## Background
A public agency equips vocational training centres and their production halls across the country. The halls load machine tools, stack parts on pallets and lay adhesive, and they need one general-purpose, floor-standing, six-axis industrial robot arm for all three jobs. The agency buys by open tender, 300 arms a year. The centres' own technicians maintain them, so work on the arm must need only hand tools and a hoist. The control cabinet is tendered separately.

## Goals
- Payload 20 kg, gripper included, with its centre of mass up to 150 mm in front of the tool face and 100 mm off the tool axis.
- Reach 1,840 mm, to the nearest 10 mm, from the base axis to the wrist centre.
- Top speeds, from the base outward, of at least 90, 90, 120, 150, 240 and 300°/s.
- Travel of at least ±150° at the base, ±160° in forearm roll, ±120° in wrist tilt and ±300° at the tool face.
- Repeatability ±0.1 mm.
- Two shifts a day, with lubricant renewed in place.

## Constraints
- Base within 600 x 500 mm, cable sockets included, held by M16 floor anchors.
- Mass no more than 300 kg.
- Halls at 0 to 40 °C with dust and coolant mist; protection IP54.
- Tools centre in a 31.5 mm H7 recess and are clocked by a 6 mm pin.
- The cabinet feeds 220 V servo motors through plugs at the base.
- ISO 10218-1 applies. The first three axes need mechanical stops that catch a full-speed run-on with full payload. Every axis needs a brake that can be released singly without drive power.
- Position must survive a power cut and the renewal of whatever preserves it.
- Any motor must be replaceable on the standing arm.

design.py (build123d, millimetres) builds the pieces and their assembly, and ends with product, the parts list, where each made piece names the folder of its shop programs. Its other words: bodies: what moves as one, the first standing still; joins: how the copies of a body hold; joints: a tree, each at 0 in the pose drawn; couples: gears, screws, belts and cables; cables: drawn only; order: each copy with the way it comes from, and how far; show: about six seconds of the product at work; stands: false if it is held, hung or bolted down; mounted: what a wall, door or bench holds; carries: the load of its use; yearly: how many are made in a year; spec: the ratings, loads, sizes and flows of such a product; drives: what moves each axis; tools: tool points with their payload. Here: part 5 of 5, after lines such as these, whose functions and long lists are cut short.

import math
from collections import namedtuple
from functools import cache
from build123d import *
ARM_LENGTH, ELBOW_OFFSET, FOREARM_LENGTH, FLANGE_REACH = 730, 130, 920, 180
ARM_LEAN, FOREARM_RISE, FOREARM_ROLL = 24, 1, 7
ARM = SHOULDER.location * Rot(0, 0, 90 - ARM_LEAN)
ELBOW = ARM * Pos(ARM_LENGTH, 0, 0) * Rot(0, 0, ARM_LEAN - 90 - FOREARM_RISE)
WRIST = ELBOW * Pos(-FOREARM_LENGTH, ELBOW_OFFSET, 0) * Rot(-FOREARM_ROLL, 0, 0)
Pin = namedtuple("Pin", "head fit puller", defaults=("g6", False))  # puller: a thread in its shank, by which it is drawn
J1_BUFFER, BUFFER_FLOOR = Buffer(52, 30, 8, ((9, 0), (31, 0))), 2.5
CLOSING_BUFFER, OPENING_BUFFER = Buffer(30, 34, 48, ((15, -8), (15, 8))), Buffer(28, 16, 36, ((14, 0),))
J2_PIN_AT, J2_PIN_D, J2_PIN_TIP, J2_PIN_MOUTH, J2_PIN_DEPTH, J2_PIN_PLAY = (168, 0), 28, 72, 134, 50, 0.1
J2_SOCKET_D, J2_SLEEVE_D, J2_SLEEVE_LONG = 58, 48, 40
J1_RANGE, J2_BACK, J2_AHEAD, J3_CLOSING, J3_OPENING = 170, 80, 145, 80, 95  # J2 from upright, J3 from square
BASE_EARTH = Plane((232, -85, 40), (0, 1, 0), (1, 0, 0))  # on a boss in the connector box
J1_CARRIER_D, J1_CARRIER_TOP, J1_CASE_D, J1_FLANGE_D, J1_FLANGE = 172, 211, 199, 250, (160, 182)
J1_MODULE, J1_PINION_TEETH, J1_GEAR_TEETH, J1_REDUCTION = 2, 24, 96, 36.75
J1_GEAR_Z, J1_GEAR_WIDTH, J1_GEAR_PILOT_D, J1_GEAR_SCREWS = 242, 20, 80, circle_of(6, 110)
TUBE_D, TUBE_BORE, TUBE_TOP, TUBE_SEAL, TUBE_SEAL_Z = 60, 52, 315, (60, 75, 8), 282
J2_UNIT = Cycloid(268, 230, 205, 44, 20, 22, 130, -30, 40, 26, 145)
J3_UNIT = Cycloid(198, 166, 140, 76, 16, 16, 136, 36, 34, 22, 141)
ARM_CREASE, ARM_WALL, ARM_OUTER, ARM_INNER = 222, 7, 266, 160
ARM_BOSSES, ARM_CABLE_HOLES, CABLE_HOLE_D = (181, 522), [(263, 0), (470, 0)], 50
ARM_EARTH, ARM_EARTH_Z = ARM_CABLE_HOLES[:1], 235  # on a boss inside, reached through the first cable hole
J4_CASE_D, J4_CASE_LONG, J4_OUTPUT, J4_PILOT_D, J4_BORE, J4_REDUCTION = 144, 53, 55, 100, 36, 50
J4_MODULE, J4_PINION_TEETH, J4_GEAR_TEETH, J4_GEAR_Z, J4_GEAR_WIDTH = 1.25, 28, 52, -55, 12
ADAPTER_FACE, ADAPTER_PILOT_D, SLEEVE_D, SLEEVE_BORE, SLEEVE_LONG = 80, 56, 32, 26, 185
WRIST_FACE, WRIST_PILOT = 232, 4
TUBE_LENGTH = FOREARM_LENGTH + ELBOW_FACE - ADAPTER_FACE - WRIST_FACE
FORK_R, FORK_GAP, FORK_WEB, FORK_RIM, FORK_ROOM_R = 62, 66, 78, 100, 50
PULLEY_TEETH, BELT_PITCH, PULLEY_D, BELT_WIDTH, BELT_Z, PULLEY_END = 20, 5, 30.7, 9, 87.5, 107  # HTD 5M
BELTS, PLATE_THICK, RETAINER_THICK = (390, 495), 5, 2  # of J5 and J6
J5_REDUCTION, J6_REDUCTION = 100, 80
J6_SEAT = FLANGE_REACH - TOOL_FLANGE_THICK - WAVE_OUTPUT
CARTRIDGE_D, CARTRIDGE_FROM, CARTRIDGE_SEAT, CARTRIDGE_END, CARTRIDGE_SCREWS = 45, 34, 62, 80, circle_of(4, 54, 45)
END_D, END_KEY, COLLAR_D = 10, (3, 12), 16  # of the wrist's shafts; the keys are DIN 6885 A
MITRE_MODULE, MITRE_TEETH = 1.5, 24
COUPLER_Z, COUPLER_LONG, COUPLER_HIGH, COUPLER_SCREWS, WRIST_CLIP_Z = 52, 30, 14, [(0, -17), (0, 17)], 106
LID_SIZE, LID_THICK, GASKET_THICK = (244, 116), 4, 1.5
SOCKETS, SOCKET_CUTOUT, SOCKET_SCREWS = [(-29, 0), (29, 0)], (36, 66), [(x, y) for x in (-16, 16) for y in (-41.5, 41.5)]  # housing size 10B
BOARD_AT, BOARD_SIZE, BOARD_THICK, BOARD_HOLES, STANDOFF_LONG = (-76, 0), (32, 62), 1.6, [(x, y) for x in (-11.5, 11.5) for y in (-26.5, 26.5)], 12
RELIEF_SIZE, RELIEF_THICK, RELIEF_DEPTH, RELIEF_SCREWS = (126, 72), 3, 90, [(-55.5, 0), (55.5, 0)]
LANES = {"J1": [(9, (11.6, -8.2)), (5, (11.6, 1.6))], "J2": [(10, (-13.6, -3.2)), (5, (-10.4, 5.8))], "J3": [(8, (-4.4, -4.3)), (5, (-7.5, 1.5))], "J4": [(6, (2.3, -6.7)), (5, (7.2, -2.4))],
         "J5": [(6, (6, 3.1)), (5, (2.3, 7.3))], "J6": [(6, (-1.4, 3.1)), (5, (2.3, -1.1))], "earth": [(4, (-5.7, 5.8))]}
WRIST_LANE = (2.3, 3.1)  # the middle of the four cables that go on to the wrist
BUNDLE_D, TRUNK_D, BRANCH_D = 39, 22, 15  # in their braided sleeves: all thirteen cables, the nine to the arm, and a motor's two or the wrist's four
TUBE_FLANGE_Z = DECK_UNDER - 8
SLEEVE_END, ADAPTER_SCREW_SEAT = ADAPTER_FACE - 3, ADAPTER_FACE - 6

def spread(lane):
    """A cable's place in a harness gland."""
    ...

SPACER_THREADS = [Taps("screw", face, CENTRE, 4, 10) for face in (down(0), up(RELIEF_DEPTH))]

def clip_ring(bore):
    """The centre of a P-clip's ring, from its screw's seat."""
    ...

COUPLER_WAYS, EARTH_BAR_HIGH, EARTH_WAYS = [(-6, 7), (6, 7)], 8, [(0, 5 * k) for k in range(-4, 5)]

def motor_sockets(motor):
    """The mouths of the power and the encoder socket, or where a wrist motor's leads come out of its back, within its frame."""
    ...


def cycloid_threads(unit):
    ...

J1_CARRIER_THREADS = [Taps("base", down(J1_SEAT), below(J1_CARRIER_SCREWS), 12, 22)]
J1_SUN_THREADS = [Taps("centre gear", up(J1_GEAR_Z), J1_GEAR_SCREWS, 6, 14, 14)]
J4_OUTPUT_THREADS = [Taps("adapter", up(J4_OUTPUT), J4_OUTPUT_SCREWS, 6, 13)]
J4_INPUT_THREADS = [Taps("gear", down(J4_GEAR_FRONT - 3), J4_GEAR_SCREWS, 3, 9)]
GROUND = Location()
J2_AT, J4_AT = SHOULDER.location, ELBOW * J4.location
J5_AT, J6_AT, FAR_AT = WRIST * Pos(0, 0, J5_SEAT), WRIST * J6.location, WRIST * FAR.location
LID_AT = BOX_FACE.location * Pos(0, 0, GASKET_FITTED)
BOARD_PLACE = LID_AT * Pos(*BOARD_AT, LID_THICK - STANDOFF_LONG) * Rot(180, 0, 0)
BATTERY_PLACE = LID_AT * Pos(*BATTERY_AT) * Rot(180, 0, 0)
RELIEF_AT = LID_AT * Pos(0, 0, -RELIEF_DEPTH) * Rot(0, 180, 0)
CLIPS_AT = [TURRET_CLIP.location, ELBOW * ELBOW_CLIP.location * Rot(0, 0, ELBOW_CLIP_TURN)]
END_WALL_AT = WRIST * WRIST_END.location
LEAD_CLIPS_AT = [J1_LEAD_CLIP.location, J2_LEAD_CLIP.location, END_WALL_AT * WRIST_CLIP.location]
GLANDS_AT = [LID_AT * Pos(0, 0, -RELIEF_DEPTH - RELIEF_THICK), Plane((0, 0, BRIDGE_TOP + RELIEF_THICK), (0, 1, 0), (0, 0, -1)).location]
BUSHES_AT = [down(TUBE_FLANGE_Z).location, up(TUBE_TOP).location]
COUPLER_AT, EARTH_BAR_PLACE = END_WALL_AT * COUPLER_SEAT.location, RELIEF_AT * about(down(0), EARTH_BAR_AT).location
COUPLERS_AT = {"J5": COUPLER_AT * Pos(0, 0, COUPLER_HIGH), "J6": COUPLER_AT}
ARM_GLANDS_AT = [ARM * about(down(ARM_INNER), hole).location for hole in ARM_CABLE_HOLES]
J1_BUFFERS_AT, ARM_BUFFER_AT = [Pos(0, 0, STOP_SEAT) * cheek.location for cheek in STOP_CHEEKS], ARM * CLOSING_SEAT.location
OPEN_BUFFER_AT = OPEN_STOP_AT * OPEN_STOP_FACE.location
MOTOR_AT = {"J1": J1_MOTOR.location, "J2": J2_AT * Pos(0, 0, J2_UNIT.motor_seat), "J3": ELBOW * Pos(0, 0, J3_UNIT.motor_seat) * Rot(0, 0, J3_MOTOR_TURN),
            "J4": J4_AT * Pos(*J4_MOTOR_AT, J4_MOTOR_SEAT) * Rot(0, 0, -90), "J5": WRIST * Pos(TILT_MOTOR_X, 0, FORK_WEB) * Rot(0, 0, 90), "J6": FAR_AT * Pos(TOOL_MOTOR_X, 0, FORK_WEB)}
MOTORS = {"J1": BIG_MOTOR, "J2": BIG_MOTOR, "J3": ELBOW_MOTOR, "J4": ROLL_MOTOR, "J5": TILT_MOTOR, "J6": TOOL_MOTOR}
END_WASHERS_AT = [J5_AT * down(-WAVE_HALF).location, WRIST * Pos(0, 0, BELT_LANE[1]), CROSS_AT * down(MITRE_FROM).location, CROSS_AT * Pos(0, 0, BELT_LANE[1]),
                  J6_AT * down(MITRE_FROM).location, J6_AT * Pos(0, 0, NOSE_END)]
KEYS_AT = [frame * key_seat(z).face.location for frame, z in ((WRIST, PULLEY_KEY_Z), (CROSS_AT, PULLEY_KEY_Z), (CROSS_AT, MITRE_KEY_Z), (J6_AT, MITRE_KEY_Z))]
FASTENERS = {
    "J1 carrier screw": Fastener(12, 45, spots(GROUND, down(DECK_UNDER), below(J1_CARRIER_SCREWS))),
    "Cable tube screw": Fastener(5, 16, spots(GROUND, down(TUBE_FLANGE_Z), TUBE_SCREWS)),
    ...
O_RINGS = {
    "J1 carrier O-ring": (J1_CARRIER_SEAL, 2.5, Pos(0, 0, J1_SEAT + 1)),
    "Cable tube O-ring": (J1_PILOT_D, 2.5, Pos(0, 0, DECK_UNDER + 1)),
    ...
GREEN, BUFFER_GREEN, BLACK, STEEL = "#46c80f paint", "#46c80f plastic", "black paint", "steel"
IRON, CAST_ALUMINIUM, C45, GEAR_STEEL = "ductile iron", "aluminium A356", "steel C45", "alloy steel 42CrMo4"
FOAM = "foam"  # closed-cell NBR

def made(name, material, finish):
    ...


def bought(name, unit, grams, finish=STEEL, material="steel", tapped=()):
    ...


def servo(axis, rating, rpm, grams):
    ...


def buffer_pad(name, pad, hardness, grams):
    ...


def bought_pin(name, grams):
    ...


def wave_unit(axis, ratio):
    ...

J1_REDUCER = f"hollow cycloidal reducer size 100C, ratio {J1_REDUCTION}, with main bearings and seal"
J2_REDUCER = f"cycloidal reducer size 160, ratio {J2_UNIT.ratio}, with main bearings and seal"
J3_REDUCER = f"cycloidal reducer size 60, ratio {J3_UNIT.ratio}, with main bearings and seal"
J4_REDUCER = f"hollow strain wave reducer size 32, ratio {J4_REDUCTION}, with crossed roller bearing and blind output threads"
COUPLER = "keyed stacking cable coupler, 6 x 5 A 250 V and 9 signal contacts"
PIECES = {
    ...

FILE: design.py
    **made("J2 stop", C45, "blackened steel"), **made("Tube bush", "acetal (POM)", BUFFER_GREEN), **made("Floor plate", "mild steel S235", "zinc steel"), **made("Gland plate", "mild steel S235", "zinc steel"),
    **made("Relief gasket", FOAM, "black rubber"), **made("Near gasket", FOAM, "black rubber"), **made("Far gasket", FOAM, "black rubber"),
    **servo("J1", "2 kW 220 V 9.6 N m", 2600, 14000), **servo("J2", "3 kW 220 V 14.3 N m", 2600, 16000), **servo("J3", "1.5 kW 220 V 4.9 N m", 3300, 6200),
    **servo("J4", "400 W 220 V 1.27 N m", 2700, 1700), **servo("J5", "400 W 220 V 1.27 N m", 4600, 1700), **servo("J6", "150 W 220 V 0.48 N m", 4600, 800),
    **bought("J1 reducer carrier", J1_REDUCER, 11000, tapped=J1_CARRIER_THREADS), **bought("J1 reducer case", J1_REDUCER, 6500), **bought("J1 reducer sun", J1_REDUCER, 1400, tapped=J1_SUN_THREADS),
    **bought("J2 reducer carrier", J2_REDUCER, 18000, tapped=cycloid_threads(J2_UNIT)), **bought("J2 reducer case", J2_REDUCER, 7600, GREEN), **bought("J2 reducer input gear", J2_REDUCER, 750),
    **bought("J3 reducer carrier", J3_REDUCER, 7200, tapped=cycloid_threads(J3_UNIT)), **bought("J3 reducer case", J3_REDUCER, 3300, GREEN), **bought("J3 reducer input gear", J3_REDUCER, 350),
    **bought("J4 crossed roller ring", J4_REDUCER, 1500, GREEN), **bought("J4 flexspline", J4_REDUCER, 750, "blackened steel"),
    **bought("J4 circular spline", J4_REDUCER, 1600, tapped=J4_OUTPUT_THREADS), **bought("J4 wave generator", J4_REDUCER, 750, tapped=J4_INPUT_THREADS),
    **wave_unit("J5", J5_REDUCTION), **wave_unit("J6", J6_REDUCTION),
    **bought("Mitre gear", f"hardened mitre gear module {MITRE_MODULE}, {MITRE_TEETH} teeth, bore {END_D} with keyway", 60), **bought("Shaft key", "parallel key DIN 6885 A 3 x 3 x 12", 0.8),
    **bought("J5 belt", f"timing belt HTD {BELTS[0]}-5M-{BELT_WIDTH}", 15, "black rubber", "rubber"), **bought("J6 belt", f"timing belt HTD {BELTS[1]}-5M-{BELT_WIDTH}", 19, "black rubber", "rubber"),
    **bought("Centre bearing inner ring", "ball bearing 6815, 75 x 95 x 10", 55), **bought("Centre bearing outer ring", "ball bearing 6815, 75 x 95 x 10", 95),
    **bought("Fork bearing inner ring", "sealed ball bearing 6813, 65 x 85 x 10", 45), **bought("Fork bearing outer ring", "sealed ball bearing 6813, 65 x 85 x 10", 85),
    **bought("Pinion bearing inner ring", "sealed ball bearing 6007-2RS C3, 35 x 62 x 14, greased for life", 55), **bought("Pinion bearing outer ring", "sealed ball bearing 6007-2RS C3, 35 x 62 x 14, greased for life", 100),
    "Shaft bearing inner ring": {"bought": "BEARING 6001"}, "Shaft bearing outer ring": {"bought": "BEARING 6001"}, "Standoff": {"bought": f"STANDOFF M3x{STANDOFF_LONG}"},
    "Nose bearing inner ring": {"bought": "BEARING 628"}, "Nose bearing outer ring": {"bought": "BEARING 628"},
    **bought("J5 bearing inner ring", "ball bearing 6901, 12 x 24 x 6", 4), **bought("J5 bearing outer ring", "ball bearing 6901, 12 x 24 x 6", 7),
    **bought("Tube seal", "radial lip seal 60 x 75 x 8 NBR", 18, "black rubber", "rubber NBR"),
    **bought("Sleeve seal", "radial lip seal 32 x 40 x 7 NBR", 6, "black rubber", "rubber NBR"),
    **bought("J5 shaft seal", "radial lip seal 16 x 28 x 7 NBR", 5, "black rubber", "rubber NBR"), **bought("Cross shaft seal", "radial lip seal 16 x 24 x 7 NBR", 3, "black rubber", "rubber NBR"),
    **buffer_pad("J1 buffer", J1_BUFFER, "92 Shore A", 15), **buffer_pad("Arm buffer", CLOSING_BUFFER, "92 Shore A", 53), **buffer_pad("J3 buffer", OPENING_BUFFER, "55 Shore D", 17),
    **bought("J2 buffer", f"polyurethane spring tube {J2_SLEEVE_D} x {J2_PIN_D - 1} x {J2_SLEEVE_LONG}, 55 Shore D", 60, BUFFER_GREEN, "TPU"),
    **bought("Harness gland", "split rubber cable gland insert for a 56 mm hole with flats, 13 cables", 35, "black rubber", "rubber CR"),
    **bought("Harness clip", f"rubber-lined cable clamp DIN 3016, {TRUNK_D} x 15", 16, "zinc steel"), **bought("Lead clip", f"rubber-lined cable clamp DIN 3016, {BRANCH_D} x 12", 9, "zinc steel"),
    **bought("J5 coupler", COUPLER, 14, "black plastic", "PA6"), **bought("J6 coupler", f"{COUPLER}, second keying", 14, "black plastic", "PA6"),
    **bought("Earth bar", "brass earth terminal bar, 9 ways, 6 mm2", 30, "brass", "brass C360"),
    **bought("Relief spacer", f"hexagon spacer M4 x {RELIEF_DEPTH}, tapped at both ends", 28, "zinc steel", tapped=SPACER_THREADS),
    **bought("End washer", "large washer 4.3 x 15 x 1.5", 1.9), **bought("J6 spacer", "spacer sleeve 12.2 x 16 x 46", 30), **bought("Nose spacer", "spacer ring 8.2 x 13 x 5", 3), **bought("J5 spacer", "spacer ring 12.2 x 16 x 4", 2.6),
    **bought("Power socket", "heavy-duty modular socket size 10B, 400 V: three modules of 3 x 40 A + 4 x 10 A, and earth", 240, "grey paint", "aluminium"),
    **bought("Signal socket", "heavy-duty socket size 10B, 42 x 10 A, shielded", 210, "grey paint", "aluminium"),
    **bought("Battery pack", "encoder battery pack 3.6 V, two ER14505 primary cells in a holder, with diodes, fuse, lead and plug", 50, "black plastic", "ABS"),
    **bought("Arm gland", f"split flanged cable gland with rubber insert, for a 50 mm hole and a {TRUNK_D} mm bundle", 40, "black plastic", "PA6"),
    **bought("Earth lug", "ring cable lug M6, 4 mm2", 0.8, "copper", "copper"),
    **{name: {"bought": f"ORING {bore}x{cord}"} for name, (bore, cord, _) in O_RINGS.items()},
    **{name: {"bought": f"{f.kind} {'' if f.kind == 'ISO2338' else 'M'}{f.size}x{f.length}", "finish": "blackened steel"} for name, f in FASTENERS.items() if not isinstance(f.kind, Pin)},
    **bought_pin("Base dowel", 5), **bought_pin("Ring dowel", 5), **bought_pin("Dog dowel", 12), **bought_pin("J2 hub dowel", 5), **bought_pin("J3 hub dowel", 5),
    **bought_pin("Adapter dowel", 2.1), **bought_pin("J5 dowel", 3.3), **bought_pin("J5 diamond dowel", 2.9), **bought_pin("Tool flange dowel", 2.5),
}


def copies(*names):
    """Copies by the piece's name (all of them), or by their own."""
    count = {"Standoff": len(BOARD_HOLES), "Arm gland": len(ARM_GLANDS_AT), "Tube bush": len(BUSHES_AT), "Relief spacer": len(RELIEF_SCREWS), **{name: len(f.places) for name, f in FASTENERS.items()}}
    return [copy for name in names for copy in ([f"{name}-{k + 1}" for k in range(count.get(name, 1))] if name in PIECES else [name])]


def motor_case(axis):
    return [f"{axis} motor {part}" for part in ("stator", "brake", "encoder")]


def numbered(name, *numbers):
    return [f"{name}-{n}" for n in numbers]


def rings(side, *numbers):
    return numbered(f"Shaft bearing {side} ring", *numbers)


def clips(name, *numbers):
    return [*numbered(name, *numbers), *numbered(f"{name} screw", *numbers)]


def shaft_ends(*numbers):
    return [*numbered("End washer", *numbers), *numbered("Shaft screw", *numbers)]


BODIES = {
    "base": copies("Base"),
    "turret": copies("Turret", "J1 ring", "J1 reducer case", "J1 case screw", "Ring screw", "J1 case O-ring", "J1 ring O-ring", "J1 dog", "Dog screw", "Centre bearing outer ring", "Tube seal", "Ring dowel", "Dog dowel", "Pinion bearing outer ring",
                     *motor_case("J1"), "J1 motor screw", "J1 motor O-ring", *motor_case("J2"), "J2 motor screw", "J2 motor O-ring", "J2 reducer case", "J2 case screw", "J2 case O-ring",
                     "J1 outlet plug", "J2 outlet plug", "Ring hole plug", "Gland plate", "Gland plate screw", "Harness gland-2", *clips("Harness clip", 1), *clips("Lead clip", 1, 2)),
    "J1 sun": copies("J1 reducer sun", "Centre gear", "Centre gear screw", "Centre bearing inner ring"),
    "J1 rotor": copies("J1 motor rotor", "J1 pinion", "J1 pinion screw", "Pinion bearing inner ring"),
    "J2 rotor": copies("J2 motor rotor", "J2 reducer input gear", "J2 gear screw"),
    "upper arm": copies("Upper arm", "Arm gland", "Arm gland screw", "J2 reducer carrier", "J3 reducer carrier", "J2 hub screw M8", "J2 hub screw M12", "J3 hub screw", "Arm grease plug", "J2 carrier O-ring", "J3 carrier O-ring",
                        "J2 port O-ring", "J3 port O-ring", "Earth lug-2", "Arm earth screw", "J2 hub dowel", "J3 hub dowel", "Arm buffer", "Arm buffer screw", "J2 stop", "J2 stop screw", "J2 buffer"),
    "elbow": copies("Elbow housing", "J3 reducer case", "J3 case screw", "J3 case O-ring", *motor_case("J3"), "J3 motor screw", "J3 motor O-ring", *motor_case("J4"), "J4 motor screw", "J4 grease plug",
                    "J4 flexspline", "J4 crossed roller ring", "J4 case screw", "J4 case O-ring", "J4 motor O-ring", "Sleeve seal", "J3 outlet plug", *clips("Harness clip", 2),
                    "J3 stop", "J3 stop screw", "J3 stop tail screw", "J3 buffer", "J3 buffer screw"),
    "J3 rotor": copies("J3 motor rotor", "J3 reducer input gear", "J3 gear screw"),
    "J4 input": copies("J4 wave generator", "J4 gear", "J4 gear screw"),
    "J4 rotor": copies("J4 motor rotor", "J4 pinion", "J4 pinion screw"),
    "forearm": copies("J4 circular spline", "J4 output O-ring", "J4 adapter", "Adapter screw", "Adapter grease plug", "Cable sleeve", "Forearm tube", "Tube rear screw", "Tube front screw", "Wrist housing", "Near cover", "Far cover",
                      "Near cover screw", "Far cover screw", "J5 flexspline", "J5 output screw", "J5 dowel", "J5 diamond dowel", "Fork bearing outer ring", "J5 bearing outer ring", *rings("outer", 1),
                      "Adapter dowel", "Forearm dowel", "Bearing retainer", "J5 shaft seal", "J5 output O-ring", "Coupler bracket", "Coupler bracket screw", "J5 coupler", "J6 coupler", "Coupler screw", *clips("Lead clip", 3),
                      "Near gasket", "Far gasket", "Tube rear O-ring", "Tube front O-ring",
                      *[name for axis in ("J5", "J6") for name in (*motor_case(axis), f"{axis} motor plate", f"{axis} motor screw", f"{axis} plate screw", f"{axis} belt")]),
    "J5 input": copies("J5 shaft", "J5 wave generator", "Driven pulley-1", "Shaft key-1", "J5 spacer", "J5 bearing inner ring", *shaft_ends(1, 2), *rings("inner", 1)),
    "J5 rotor": copies("J5 motor rotor", "J5 motor pulley", "J5 motor set screw"),
    "J6 rotor": copies("J6 motor rotor", "J6 motor pulley", "J6 motor set screw"),
    "tilt": copies("Tilt body", "J5 circular spline", "J5 case screw", "J6 circular spline", "J6 case screw", "Cartridge-1", "Cartridge-2", "Cross cartridge screw", "J6 cartridge screw",
                   "J5 case O-ring", "J6 case O-ring", "Cross cartridge O-ring", "J6 cartridge O-ring", "Cross shaft seal", "Wrist grease plug", "Fork bearing inner ring", *rings("outer", 2, 3, 4, 5)),
    "J6 cross shaft": copies("Cross shaft", "Mitre gear-1", "Driven pulley-2", *numbered("Shaft key", 2, 3), *shaft_ends(3, 4), *rings("inner", 2, 3)),
    "J6 input": copies("J6 shaft", "Mitre gear-2", "Shaft key-4", "J6 spacer", "J6 wave generator", "Nose spacer", "Nose bearing inner ring", *shaft_ends(5, 6), *rings("inner", 4, 5)),
    "flange": copies("Tool flange", "J6 flexspline", "Tool flange screw", "Tool flange dowel", "J6 output O-ring", "Nose bearing outer ring"),
}


def spot(frame, x=0, y=0, z=0):
    return [round(v, 4) for v in (frame * Pos(x, y, z)).position]


def way(frame, x=0, y=0, z=1):
    return [round(v, 6) for v in (frame * Pos(x, y, z)).position - frame.position]


def hinge(name, on, moves, frame, z, limits=None):
    return {"name": name, "type": "hinge", "on": on, "moves": moves, "at": spot(frame, z=z), "axis": way(frame), **({"range": limits} if limits else {})}


ELBOW_CLOSED = ARM_LEAN - FOREARM_RISE  # from square
# Ranges are the controller's, axis by axis; it also keeps the arm clear of its own base and turret. J1, J2 and J3 meet a buffered stop just past each end.
JOINTS = [
    hinge("J1", "base", "turret", GROUND, J1_FLANGE[1] - 10, [-J1_RANGE, J1_RANGE]),
    hinge("J2", "turret", "upper arm", J2_AT, J2_UNIT.seat + 10, [ARM_LEAN - J2_BACK, ARM_LEAN + J2_AHEAD]),
    hinge("J3", "upper arm", "elbow", ELBOW, J3_UNIT.seat + 10, [-J3_OPENING - ELBOW_CLOSED, J3_CLOSING - ELBOW_CLOSED]),
    hinge("J4", "elbow", "forearm", J4_AT, 28, [-180 - FOREARM_ROLL, 180 - FOREARM_ROLL]),  # what the cables through it bear
    hinge("J5", "forearm", "tilt", WRIST, 0, [-135, 135]),
    hinge("J6", "tilt", "flange", J6_AT, J6_SEAT + 17, [-360, 360]),
    hinge("J1 sun", "turret", "J1 sun", GROUND, J1_GEAR_Z),
    hinge("J4 input", "elbow", "J4 input", J4_AT, 0),
    hinge("J5 input", "forearm", "J5 input", WRIST, FORK_GAP),
    hinge("J6 input", "tilt", "J6 input", J6_AT, CARTRIDGE_SEAT),
    hinge("J6 cross shaft", "tilt", "J6 cross shaft", FAR_AT, CARTRIDGE_SEAT),
    *[hinge(f"{axis} rotor", on, f"{axis} rotor", MOTOR_AT[axis], -10) for axis, on in zip(MOTORS, ("turret", "turret", "elbow", "elbow", "forearm", "forearm"))],
]
COUPLES = [
    {"follows": "J1 sun", "drive": "J1", "ratio": -J1_REDUCTION, "between": copies("J1 reducer sun", "J1 reducer carrier"), "unit": True},
    {"follows": "J1 rotor", "drive": "J1 sun", "ratio": J1_GEAR_TEETH / J1_PINION_TEETH, "between": copies("J1 pinion", "Centre gear")},
    {"follows": "J2 rotor", "drive": "J2", "ratio": J2_UNIT.ratio, "between": copies("J2 reducer input gear", "J2 reducer carrier"), "unit": True},
    {"follows": "J3 rotor", "drive": "J3", "ratio": -J3_UNIT.ratio, "between": copies("J3 reducer input gear", "J3 reducer carrier"), "unit": True},
    {"follows": "J4 input", "drive": "J4", "ratio": J4_REDUCTION + 1, "between": copies("J4 wave generator", "J4 circular spline"), "unit": True},
    {"follows": "J4 rotor", "drive": "J4 input", "ratio": -J4_GEAR_TEETH / J4_PINION_TEETH, "between": copies("J4 pinion", "J4 gear")},
    {"follows": "J5 input", "drive": "J5", "ratio": J5_REDUCTION + 1, "between": copies("J5 wave generator", "J5 circular spline"), "unit": True},
    {"follows": "J5 rotor", "drive": "J5 input", "between": copies("J5 motor pulley", "Driven pulley-1"), "belt": "J5 belt-1"},
    {"follows": "J6 input", "drive": "J6", "ratio": -J6_REDUCTION, "between": copies("J6 wave generator", "J6 flexspline"), "unit": True},
    {"follows": "J6 cross shaft", "drive": "J6 input", "ratio": -1, "between": ["Mitre gear-1", "Mitre gear-2"]},
    {"follows": "J6 rotor", "drive": "J6 cross shaft", "between": copies("J6 motor pulley", "Driven pulley-2"), "belt": "J6 belt-1"},
]
# Rated and peak N m at the joint, and degrees a second. Torque is the motor's (three times rated at its peak) x ratio x 0.75
# through a cycloidal reducer or 0.7 through a strain wave, or the reducer's own rating where that is less.
# With the full payload far out, the controller limits acceleration so that the main bearings of J1 and J4 stay within their rated moments.
RATINGS = {"J1": (980, 2450, 104), "J2": (1550, 3920, 104), "J3": (515, 1430, 138), "J4": (84, 250, 168), "J5": (87, 204, 270), "J6": (26, 80, 337)}
DRIVES = [{"joint": axis, "by": copies(f"{axis} motor stator", f"{axis} motor rotor"), "rated": rated, "peak": peak, "speed": speed, "brake": True, **({"with": "J5"} if axis == "J6" else {})}
          for axis, (rated, peak, speed) in RATINGS.items()]
# Plain dowels (m6 in H7), keys, standoffs and lip seals are tight by their own tolerance, and are drawn at their nominal size
PRESSED = {
    "Standoff": "Connector plate-1", "Cable sleeve": "J4 adapter-1", "Tube bush": "Cable tube-1", "J2 buffer": "J2 stop-1",
    "Tube seal": "Turret-1", "Sleeve seal": "Elbow housing-1", "J5 shaft seal": "J5 flexspline-1", "Cross shaft seal": "Cartridge-1",
    "Centre bearing inner ring": "Centre gear-1", "Pinion bearing inner ring": "J1 pinion-1", "Fork bearing inner ring": "Cartridge-1",
    **dict(zip(rings("inner", 1, 2, 3, 4, 5), ("J5 shaft-1", "Cross shaft-1", "Cross shaft-1", "J6 shaft-1", "J6 shaft-1"))),
    **dict(zip(numbered("Shaft key", 1, 2, 3, 4), ("J5 shaft-1", "Cross shaft-1", "Cross shaft-1", "J6 shaft-1"))),
    "Base dowel": "Base-1", "Ring dowel": "J1 ring-1", "Dog dowel": "J1 dog-1", "J2 hub dowel": "J2 reducer carrier-1", "J3 hub dowel": "J3 reducer carrier-1", "Adapter dowel": "J4 adapter-1",
    "Forearm dowel-1": "J4 adapter-1", "Forearm dowel-2": "Wrist housing-1", "J5 dowel": "Wrist housing-1", "J5 diamond dowel": "Wrist housing-1", "Tool flange dowel": "Tool flange-1",
}
JOINS = [[copy, seat, "press"] for name, seat in PRESSED.items() for copy in copies(name)]
JOINS += [[copy, "Cable tube-1", "snap"] for copy in copies("Tube bush")]


# ---------------------------------------------------------------- order of assembly
def put(frame, travel, *names):
    """Comes in along a frame's z, from so far out; a negative travel comes from below."""
    return {"put": copies(*names), "from": way(frame, z=math.copysign(1, travel)), "travel": abs(travel)}


def driven(name, travel=200):
    return put(FASTENERS[name].places[0], travel, name)

def lowered(name, out, aside):
    """A ring of screws that are brought in from the side, one by one."""
    centre = sum((place.position for place in FASTENERS[name].places), Vector()) / len(FASTENERS[name].places)
    return [{"put": [copy], "path": [way(place, z=out), list((place.position - centre).normalized() * aside)]} for copy, place in zip(copies(name), FASTENERS[name].places)]


def first(*names):
    return {"put": copies(*names)}


def group(name, frame, travel, *steps):
    """Built on the bench, then put in as one."""
    return [{"group": name, "steps": list(steps)}, put(frame, travel, f"@{name}")]


def bearing(number):
    return [*rings("inner", number), *rings("outer", number)]


def screwed_on(name, number, frame, screw=None, count=1, travel=30):
    """One copy of a small part, then its own screws."""
    return [put(frame, travel, f"{name}-{number}"), put(frame, travel, *numbered(screw or f"{name} screw", *range(count * (number - 1) + 1, count * number + 1)))]


def shaft_end(number, travel=30):
    return screwed_on("End washer", number, END_WASHERS_AT[number - 1], "Shaft screw", travel=travel)


def key(number):
    return put(KEYS_AT[number - 1], 5, f"Shaft key-{number}")


def buffers(name, pad, *places):
    return [step for k, place in enumerate(places) for step in screwed_on(name, k + 1, place, count=len(pad.screws), travel=60)]


def geared_motor(axis, gear, screw, travel):
    frame = MOTOR_AT[axis]
    return [*group(f"{axis} motor", frame, -travel, first(*motor_case(axis), f"{axis} motor rotor"), *gear, driven(screw), put(frame, 200, f"{axis} motor O-ring")), driven(f"{axis} motor screw", 330)]


def belt_motor(axis):
    frame, name = MOTOR_AT[axis], f"{axis} motor set screw"
    return [*group(f"{axis} motor", frame, 180, first(*motor_case(axis), f"{axis} motor rotor"), put(frame, 60, f"{axis} motor plate"), driven(f"{axis} motor screw"), put(frame, 60, f"{axis} motor pulley"),
                   *[put(place, 100, copy) for place, copy in zip(FASTENERS[name].places, copies(name))]), driven(f"{axis} plate screw"),
            {"put": copies(f"{axis} belt"), "in_place": "wound"}]  # an endless belt, hooked over one pulley and slid onto the other


def cycloid(axis, frame):
    return [*group(f"{axis} reducer", frame, 200, first(f"{axis} reducer case", f"{axis} reducer carrier"), put(frame, -40, f"{axis} case O-ring"), put(frame, 30, f"{axis} carrier O-ring", f"{axis} port O-ring"),
                   driven(f"{axis} hub dowel")), driven(f"{axis} case screw")]


def spindle(name, frame, number, *before, keys=()):
    """A cartridge with its shaft and a mitre gear. Each inner ring is pressed onto the shaft, while its outer ring only slides."""
    return [*group(f"{name} spindle", frame, 200, first(f"Cartridge-{number}"), *before, put(frame, -40, f"{name} cartridge O-ring"),
                   *group(f"{name} shaft", frame, 100, first(f"{name} shaft"), put(frame, 80, *bearing(2 * number + 1)), *keys), put(frame, -40, *bearing(2 * number)),
                   key(number + 2), put(frame, -40, f"Mitre gear-{number}"), *shaft_end(2 * number + 1)), driven(f"{name} cartridge screw")]


# The harness is pulled in before the wrist is bolted on and the covers and connector plate are closed; its clips and glands are then tightened. It has no step of its own
ORDER = [
    first("Base"), driven("Base grease plug"), driven("Base dowel"), *group("J1 stop", GROUND, 100, first("J1 stop"), *buffers("J1 buffer", J1_BUFFER, *J1_BUFFERS_AT)), driven("Stop screw"),
    *group("swivel", GROUND, 200,
           first("Turret"), put(GROUND, -120, "Tube seal"),
           *group("J1 reducer", GROUND, -200,
                  first("J1 reducer carrier", "J1 reducer case", "J1 reducer sun"), put(GROUND, 100, "J1 case O-ring"), put(GROUND, -30, "J1 carrier O-ring"), put(GROUND, 150, "J1 ring"), driven("J1 case screw"),
                  put(GROUND, 60, "J1 ring O-ring"), driven("Ring dowel"),
                  *group("centre gear", GROUND, 60, first("Centre gear"), put(GROUND, 30, "Centre bearing inner ring", "Centre bearing outer ring")), driven("Centre gear screw")),
           driven("Ring screw"), *group("dog", GROUND, -120, first("J1 dog"), driven("Dog dowel")), driven("Dog screw")),
    driven("J1 carrier screw"), put(GROUND, -150, "Cable tube O-ring"),
    *group("cable tube", GROUND, -350, first("Cable tube"), *[put(place, 40, copy) for place, copy in zip(BUSHES_AT, copies("Tube bush"))]), driven("Cable tube screw"),
    put(LID_AT, 100, "Earth lug"), driven("Earth screw"), driven("Ring hole plug"),
    *group("turret gland", GROUND, 40, first("Gland plate"), put(GROUND, 30, "Harness gland-2")), driven("Gland plate screw"), put(GROUND, -30, "Floor plate"), driven("Floor plate screw"),
    driven("J1 outlet plug"), driven("J2 outlet plug"), *screwed_on("Harness clip", 1, CLIPS_AT[0]), *screwed_on("Lead clip", 1, LEAD_CLIPS_AT[0]), *screwed_on("Lead clip", 2, LEAD_CLIPS_AT[1]),
    *geared_motor("J1", group("J1 pinion", MOTOR_AT["J1"], 80, first("J1 pinion"), put(GROUND, 120, "Pinion bearing inner ring", "Pinion bearing outer ring")), "J1 pinion screw", 450),
    *cycloid("J2", J2_AT), *geared_motor("J2", [put(J2_AT, 80, "J2 reducer input gear")], "J2 gear screw", 400),
    *group("upper arm", ARM, 200,
           first("Upper arm"), *group("J2 stop", ARM, -80, first("J2 stop"), put(ARM, -60, "J2 buffer")), driven("J2 stop screw"), *buffers("Arm buffer", CLOSING_BUFFER, ARM_BUFFER_AT),
           put(ARM, -200, "Earth lug-2"), driven("Arm earth screw"), put(ARM, -120, "Arm gland"), driven("Arm gland screw")),
    driven("J2 hub screw M8"), driven("J2 hub screw M12"),
    *group("elbow", ELBOW, -300,
           first("Elbow housing"), driven("J3 outlet plug"), *screwed_on("Harness clip", 2, CLIPS_AT[1]),
           *cycloid("J3", ELBOW), *geared_motor("J3", [put(ELBOW, 80, "J3 reducer input gear")], "J3 gear screw", 250),
           *group("J3 stop", ELBOW, 80, first("J3 stop"), *buffers("J3 buffer", OPENING_BUFFER, OPEN_BUFFER_AT)), driven("J3 stop screw"), driven("J3 stop tail screw"),
           *group("J4 reducer", J4_AT, 120, first("J4 flexspline", "J4 crossed roller ring", "J4 circular spline", "J4 wave generator"), put(J4_AT, -30, "J4 gear"), driven("J4 gear screw"),
                  put(J4_AT, -80, "J4 case O-ring"), put(J4_AT, 30, "J4 output O-ring")),
           driven("J4 case screw"), driven("J4 grease plug"),
           *group("adapter", J4_AT, 250, first("J4 adapter"), driven("Adapter dowel", 30), put(J4_AT, -50, "Cable sleeve"), driven("Adapter grease plug"), put(J4_AT, 30, "Forearm dowel-1")), driven("Adapter screw"),
           put(J4_AT, -250, "Sleeve seal"), *geared_motor("J4", [put(J4_AT, 80, "J4 pinion")], "J4 pinion screw", 250)),
    driven("J3 hub screw"), driven("Arm grease plug"),
    *group("tube", J4_AT, 60, first("Forearm tube"), put(J4_AT, -20, "Tube rear O-ring"), put(J4_AT, 20, "Tube front O-ring")), *lowered("Tube rear screw", 40, 120),
    *group("wrist", J4_AT, 150,
           first("Wrist housing"), put(J4_AT, -30, "Forearm dowel-2"),
           *group("tilt", J6_AT, 200,
                  first("Tilt body"), *[put(place, 40, copy) for place, copy in zip(FASTENERS["Wrist grease plug"].places, copies("Wrist grease plug"))], *spindle("J6", J6_AT, 2), put(J6_AT, 100, "J6 spacer"),
                  put(J6_AT, 60, "J6 case O-ring"), put(J6_AT, 60, "J6 circular spline", "J6 flexspline", "J6 wave generator"), driven("J6 case screw"),
                  put(J6_AT, 60, "Nose spacer"), put(J6_AT, 60, "Nose bearing inner ring", "Nose bearing outer ring"), *shaft_end(6),
                  put(J6_AT, 40, "J6 output O-ring"), *group("flange", J6_AT, 40, first("Tool flange"), driven("Tool flange dowel", 30)), driven("Tool flange screw"),
                  put(WRIST, 60, "J5 case O-ring"), put(WRIST, 60, "J5 circular spline", "J5 flexspline", "J5 wave generator"), driven("J5 case screw"),
                  put(WRIST, 30, "J5 spacer"), put(WRIST, 30, "J5 bearing inner ring", "J5 bearing outer ring"), put(WRIST, 30, "J5 shaft seal", "J5 output O-ring")),
           put(WRIST, 200, "J5 dowel"), put(WRIST, 200, "J5 diamond dowel"), *group("J5 shaft", WRIST, 120, first("J5 shaft"), put(WRIST, 50, *bearing(1)), key(1)),
           put(WRIST, 60, "Bearing retainer"), driven("J5 output screw"), *shaft_end(1, 200), put(WRIST, 60, "Driven pulley-1"), *shaft_end(2),
           *spindle("Cross", FAR_AT, 1, put(FAR_AT, -60, "Fork bearing inner ring", "Fork bearing outer ring"), put(FAR_AT, -40, "Cross shaft seal"), keys=[key(2)]),
           put(FAR_AT, 60, "Driven pulley-2"), *shaft_end(4), *belt_motor("J5"), *belt_motor("J6"),
           *group("coupler", END_WALL_AT, 30, first("Coupler bracket"), put(COUPLER_AT, 30, "J6 coupler"), put(COUPLER_AT, 30, "J5 coupler"), driven("Coupler screw"), *screwed_on("Lead clip", 3, LEAD_CLIPS_AT[2])), driven("Coupler bracket screw"),
           put(WRIST, 40, "Near gasket"), put(WRIST, 40, "Near cover"), driven("Near cover screw"), put(FAR_AT, 40, "Far gasket"), put(FAR_AT, 40, "Far cover"), driven("Far cover screw")),
    *lowered("Tube front screw", 30, 120),
    put(LID_AT, 60, "Lid gasket"),
    *group("lid", LID_AT, 130,
           first("Connector plate"), put(LID_AT, 30, "Standoff"), put(BOARD_PLACE, 30, "Battery board"), driven("Board screw"), put(BATTERY_PLACE, 40, "Battery pack"), driven("Battery screw"),
           put(LID_AT, 40, "Power socket", "Signal socket"), driven("Socket screw"), put(LID_AT, -30, "Relief spacer"), driven("Relief spacer screw"),
           *group("relief", RELIEF_AT, 30, first("Relief plate"), put(EARTH_BAR_PLACE, 30, "Earth bar"), driven("Earth bar screw")), driven("Relief plate screw"), put(RELIEF_AT, 30, "Harness gland"), put(RELIEF_AT, 30, "Relief gasket")),
    driven("Lid screw"),
]


# ---------------------------------------------------------------- harness
def via(body, frame, *stations):
    """Stations of a run, each a point and a heading in the frame."""
    return [(body, Vector(spot(frame, *at)), Vector(way(frame, *heading)).normalized()) for at, heading in stations]


def in_lane(stations, lane):
    """One cable of a bundle keeps its place beside the run's middle line; the wrist's four move to the middle once the others have left."""
    across, out = Vector(), []
    for station in stations:
        body, at, heading = station
        in_gland = station in BASE_GLAND + TURRET_GLAND
        u, v = spread(lane) if in_gland else (lane[0] - WRIST_LANE[0], lane[1] - WRIST_LANE[1]) if station in WRIST_RUN else lane
        across = Vector(0, 1, 0) if in_gland or station in J1_RUN[1:] else (across - heading * across.dot(heading)).normalized()
        out.append((body, at + across * u + heading.cross(across) * v, heading))
    return out


def through_clip(body, frame, bore, heading, off=0):
    x, _, z = clip_ring(bore)
    return via(body, frame, *[((x + off, heading * y, z), (0, heading, 0)) for y in (-8, 8)])


def through_arm_gland(u, heading):
    return via("upper arm", ARM, *[((u, 0, ARM_INNER + z), (0, 0, heading)) for z in (-14, 6)[::heading]])


def cable(d, colour, *runs):
    return {"d": d, "finish": f"{colour} rubber", "through": [[body, [round(v, 2) for v in at], [round(v, 4) for v in heading]] for run in runs for body, at, heading in run]}


def coil(body, frame, middle, *half):
    """A coil about a frame's z that is alike from both ends. Each station of its first half has a radius, an angle and a height from the middle, and a slope outward and round."""
    stations = [*half, *[(r, -angle, -z, -out, round_) for r, angle, z, out, round_ in reversed(half) if z]]
    return [via(body, frame * Rot(0, 0, angle), ((r, 0, middle + z), (out, round_, 1)))[0] for r, angle, z, out, round_ in stations]


# From gland to gland the cables are free for a metre: a loose loop in the cone, then a sleeved run between the tube's bushes. J1 twists them by 170 degrees a metre,
# and the loop pays out when the connector plate is drawn to change the cells. The loop behind the upper arm pays out for J2's whole range, and the one under the elbow for J3's;
# that one is 640 mm long, so that it bends on 80 mm or more, 3.6 times its diameter, in every pose.
# The coil in the forearm takes J4's twist, and lets the wrist stand 120 mm off its flange, which bares the couplers and their clip.
BASE_GLAND, TURRET_GLAND = (via(body, frame, *[((0, 0, z), (0, 0, -1)) for z in (9, -3)]) for body, frame in zip(("base", "turret"), GLANDS_AT))
BASE_LOOP = via("base", GROUND, ((148, -1, 68), (-1, -0.12, 0)), ((96, -70, 54), (-0.35, -1, -0.2)), ((0, -136, 38), (-1, 0, 0)), ((-136, 0, 36), (0, 1, 0)), ((-70, 104, 36), (1, 0.2, 0)), ((-12, 58, 42), (0.35, -1, 0.15)))
J1_RUN = via("base", GROUND, ((0, 0, TUBE_FLANGE_Z - 2), (0, 0, 1))) + via("turret", GROUND, ((0, 0, TUBE_TOP - 3), (0, 0, 1)))
OUT_OF_J1 = BASE_GLAND + BASE_LOOP + J1_RUN + TURRET_GLAND
(IN_AT, _), (OUT_AT, _) = ARM_CABLE_HOLES
J2_LOOP = [*through_clip("turret", CLIPS_AT[0], TRUNK_D, -1), *via("turret", ARM, ((155, -152, 1), (1, 0.06, 0.11))),
           *via("upper arm", ARM, ((394, -174, -48), (1, -0.08, -0.12)), ((476, -90, -15), (-0.23, 1, 0.41)), ((343, -18, 62), (-1, 0.12, -0.09))), *through_arm_gland(IN_AT, 1)]
J3_LOOP = [*through_arm_gland(OUT_AT, -1), *via("upper arm", ARM, ((438, 13, -42), (0, -0.05, -1)), ((461, -4, -121), (0.57, -0.36, -0.74)), ((527, -43, -152), (0.87, -0.48, 0.06))),
           *via("elbow", ELBOW, ((29, -146, -101), (0.47, 0.43, 0.77))), *through_clip("elbow", CLIPS_AT[1], TRUNK_D, 1)]
THROUGH_ARM = [*OUT_OF_J1, *J2_LOOP, *via("upper arm", ARM, ((IN_AT + 55, 0, 215), (1, 0, 0)), ((OUT_AT - 55, 0, 215), (1, 0, 0))), *J3_LOOP,
               *via("elbow", ELBOW, ((134, -22, 58), (0.2, 0.85, -0.5)))]
OVER_J3 = THROUGH_ARM + via("elbow", ELBOW, ((120, 42, 8), (-0.4, 1, -0.45)))
WRIST_RUN = [*via("elbow", ELBOW, ((10, ELBOW_OFFSET, 0), (-1, 0, 0))), *via("forearm", J4_AT, ((0, 0, SLEEVE_END - SLEEVE_LONG), (0, 0, 1)), ((0, 0, ADAPTER_FACE + 4), (0, 0, 1))),
             *coil("forearm", J4_AT, ADAPTER_FACE + (TUBE_LENGTH - WRIST_CLIP_Z) / 2 - 2, (28, -209, -99, 0.37, 0.48), (33.5, -120, -47, 0, 1.8), (33.5, 0, 0, 0, 1.8)),
             *through_clip("forearm", LEAD_CLIPS_AT[2], BRANCH_D, 1)]
THROUGH_J4 = OVER_J3 + WRIST_RUN
# For each motor: its body, its trunk, and the branches of its power and encoder cable; in the wrist these are the motor's own leads.
HARNESS = {
    "J1": ("turret", OUT_OF_J1, [[*via("turret", GROUND, ((-33, 60, 397), (-0.15, 1, 0))), *through_clip("turret", LEAD_CLIPS_AT[0], BRANCH_D, 1, -2.7), *via("turret", GROUND, ((30, 258, 540), (0.25, 0.1, 1)))],
                                 [*via("turret", GROUND, ((-33, 60, 406), (-0.15, 1, 0))), *through_clip("turret", LEAD_CLIPS_AT[0], BRANCH_D, 1, 4.7), *via("turret", GROUND, ((24, 268, 580), (0.25, 0.1, 1)))]]),
    "J2": ("turret", OUT_OF_J1, [[*via("turret", GROUND, ((-37, -25, 390), (-1, -0.15, 0)), ((-73, -30, 354), (0, 0, -1)), ((-75, 12, 313), (0, 1, -0.15))), *through_clip("turret", LEAD_CLIPS_AT[1], BRANCH_D, -1, 2.5),
                                  *via("turret", GROUND, ((-40, 240, 400), (0.15, 0.4, 1)))],
                                 [*via("turret", GROUND, ((-32, -12, 378), (-1, 0.1, 0)), ((-58, -10, 352), (0, 0, -1)), ((-66, 26, 314), (-0.1, 1, -0.2))), *through_clip("turret", LEAD_CLIPS_AT[1], BRANCH_D, -1, -5),
                                  *via("turret", GROUND, ((-40, 295, 410), (0.1, 0.4, 1)))]]),
    "J3": ("elbow", THROUGH_ARM, [via("elbow", ELBOW, ((142, 20, -10), (-0.1, 0.4, -1)), ((120, 60, -73), (-1, 0.55, -0.4))), via("elbow", ELBOW, ((140, 16, -22), (-0.1, 0.3, -1)), ((114, 60, -99), (-1, 0.7, -0.55)))]),
    "J4": ("elbow", OVER_J3, [via("elbow", ELBOW, ((100, 92, -62), (-0.6, 0.6, -0.7)), ((63, 135, -106), (-0.3, 1, -0.05))), via("elbow", ELBOW, ((98, 84, -70), (-0.6, 0.6, -0.7)), ((52, 136, -108), (-0.3, 1, -0.1)))]),
    "J5": ("forearm", THROUGH_J4, [via("forearm", WRIST, ((WRIST_FACE - 4, 24, 2), (-1, 0.5, -0.3)), ((192, 35, -22), (-1, 0.15, -1)), ((168, 36, -47), (-0.8, -0.45, -0.6))),
                                   via("forearm", WRIST, ((WRIST_FACE - 4, 28, 8), (-1, 0.4, -0.3)), ((186, 41, -16), (-1, 0.15, -0.9)), ((157, 38, -47), (-0.8, -0.5, -0.55)))]),
    "J6": ("forearm", THROUGH_J4, [via("forearm", WRIST, ((WRIST_FACE - 6, -22, 4), (-1, -0.5, 0.1)), ((184.5, -31, 41), (0, 0, 1)), ((184.5, -12, 61), (0, 1, 0))),
                                   via("forearm", WRIST, ((WRIST_FACE - 2, -19, 11), (-1, -0.7, 0.1)), ((190, -24, 40), (0, 0, 1)), ((190, -7, 58), (0, 1, 0)))]),
}
SOCKET_BACK = LID_THICK - 14


def from_socket(signal, x, y):
    return via("base", LID_AT * Pos(*SOCKETS[1 - signal]), ((x, y, SOCKET_BACK), (0, 0, -1)))


def at_coupler(axis, signal, end):
    return via("forearm", COUPLERS_AT[axis], ((end * (COUPLER_LONG / 2 - 4), *COUPLER_WAYS[signal]), (-1, 0, 0)))


def at_earth_bar(way, heading):
    return via("base", EARTH_BAR_PLACE, ((*EARTH_WAYS[way], EARTH_BAR_HIGH), (0, 0, heading)))


def motor_cables():
    for k, (axis, (body, trunk, branches)) in enumerate(HARNESS.items()):
        for signal, ((d, lane), branch, mouth) in enumerate(zip(LANES[axis], branches, motor_sockets(MOTORS[axis]))):
            plug = via(body, MOTOR_AT[axis] * mouth.location, ((0, 0, -4 * (MOTORS[axis].frame >= 100)), (0, 0, -1)))
            run = from_socket(signal, 8 - 16 * (k % 2), 14 * (k // 2) - 20) + in_lane(trunk, lane)
            if axis in COUPLERS_AT:
                yield cable(d, "black", run, at_coupler(axis, signal, 1))
                run = at_coupler(axis, signal, -1)
            yield cable(d, "black", run, branch, plug)


# Each lead ends in the keyed plug that fits its socket; the plugs are not drawn
BOARD_PLUGS = {"battery": (-6, -16), "spare": (6, -16), "encoders": (0, 17)}
(EARTH_D, EARTH_LANE), = LANES["earth"]
CABLES = [
    *motor_cables(),
    *[cable(d, "black", run) for d, run in ((BUNDLE_D, J1_RUN), (TRUNK_D, J2_LOOP), (TRUNK_D, J3_LOOP), (BRANCH_D, WRIST_RUN))],  # the braided sleeves of the runs that move
    cable(EARTH_D, "green", from_socket(0, 0, 22), at_earth_bar(0, -1)),
    cable(EARTH_D, "green", at_earth_bar(7, 1), via("base", GROUND, ((214, -20, 30), (0, 1, -0.5)), ((232, 4, 22), (1, 0, 0)), ((248, -18, 22), (0, -1, 0))),
          via("base", BASE_EARTH.location, ((7, 0, 2.5), (-1, 0.2, 0)))),  # long enough to follow the plate out
    cable(EARTH_D, "green", at_earth_bar(2, 1), via("base", LID_AT, ((-24, 1, 27 - RELIEF_DEPTH), (1, -0.5, 0))), in_lane(OUT_OF_J1 + J2_LOOP, EARTH_LANE),
          via("upper arm", ARM * Pos(*ARM_EARTH[0]), ((-7.5, 0, ARM_EARTH_Z - 1), (0, 0, 1)))),
    *[cable(1.5, colour, via("base", BATTERY_PLACE, ((7.6 * pole, -20, 16), (0, 0, 1)), ((-76, -36 + pole, 48), (-1, 0, 0))), via("base", BOARD_PLACE * Pos(pole, 0), ((*BOARD_PLUGS["battery"], BOARD_THICK), (0, 0, -1))))
      for colour, pole in (("red", -1), ("black", 1))],
    cable(4, "red", via("base", BOARD_PLACE, ((*BOARD_PLUGS["encoders"], BOARD_THICK), (0, 0, 1)), ((24, 8, 30), (1, -0.5, 0))), via("base", LID_AT * Pos(*SOCKETS[0]), ((0, 22, SOCKET_BACK), (0, 0, 1)))),
]

product = {
    "name": "Six-axis general-purpose industrial arm, 20 kg",
    "yearly": 300,
    "pieces": PIECES,
    "bodies": BODIES,
    "joins": JOINS,
    "joints": JOINTS,
    "couples": COUPLES,
    "drives": DRIVES,
    "tools": [{"on": "Tool flange-1", "at": spot(J6_AT, z=FLANGE_REACH), "payload_kg": 20}],
    # The cabinet holds the supply, six servo drives and the stop circuit; its stop button drops the main contactor and the brake relays.
    # Rails at the power socket: 3 x 220 V from each drive; J1 to J3 (peak 33, 40 and 24 A) have the nine 40 A contacts, J4 to J6 (9, 9 and 4 A) nine of the 10 A ones.
    # Rails at the signal socket: 5 V 1.2 A and a data pair from each drive for the six encoders (24 contacts), and 24 V for each brake, 1 A at most, from its own drive's brake output (12 contacts).
    # So each brake opens alone; without the cabinet, a release box with a 24 V battery and a button for each axis plugs into the signal socket. It comes with every arm.
    # Each motor has a power cable (U, V, W from the power socket, earth from the earth bar, the brake pair from the signal socket)
    # and an encoder cable (5 V and data pairs from the signal socket, and a 3.6 V pair from the battery board, 1 mA in all). Those of J5 and J6 meet the motors' own leads at the couplers.
    # The last six leads: earth from the power socket to its bar, and on to the lugs in the base and on the upper arm; both poles of the battery pack to the board;
    # and the six pairs from the board, which enter the encoder cables behind the signal socket. Turret, elbow and forearm are earthed through the bare seats of their motors.
    "cables": CABLES,
    "order": ORDER,
    "show": [{"move": {"J1": -60, "J2": 60, "J3": -35, "J5": 65}, "seconds": 1.3}, {"move": {"J2": 80, "J3": -40, "J5": 50, "J6": 90}, "seconds": 0.7},
             {"move": {"J1": 10, "J2": 25, "J3": -35, "J4": 90, "J5": 70}, "seconds": 1.1}, {"move": {"J1": 115, "J2": 70, "J3": -45, "J4": 0, "J5": -70, "J6": -180}, "seconds": 1.4},
             {"move": {"J1": 0, "J2": 0, "J3": 0, "J5": 0, "J6": 0}, "seconds": 1.5}],
    "carries": [{"on": ["Tool flange-1"], "newtons": 200}],
    "stands": False,
    "mounted": ["Base-1"],
    "spec": {"grams": 260000},
}
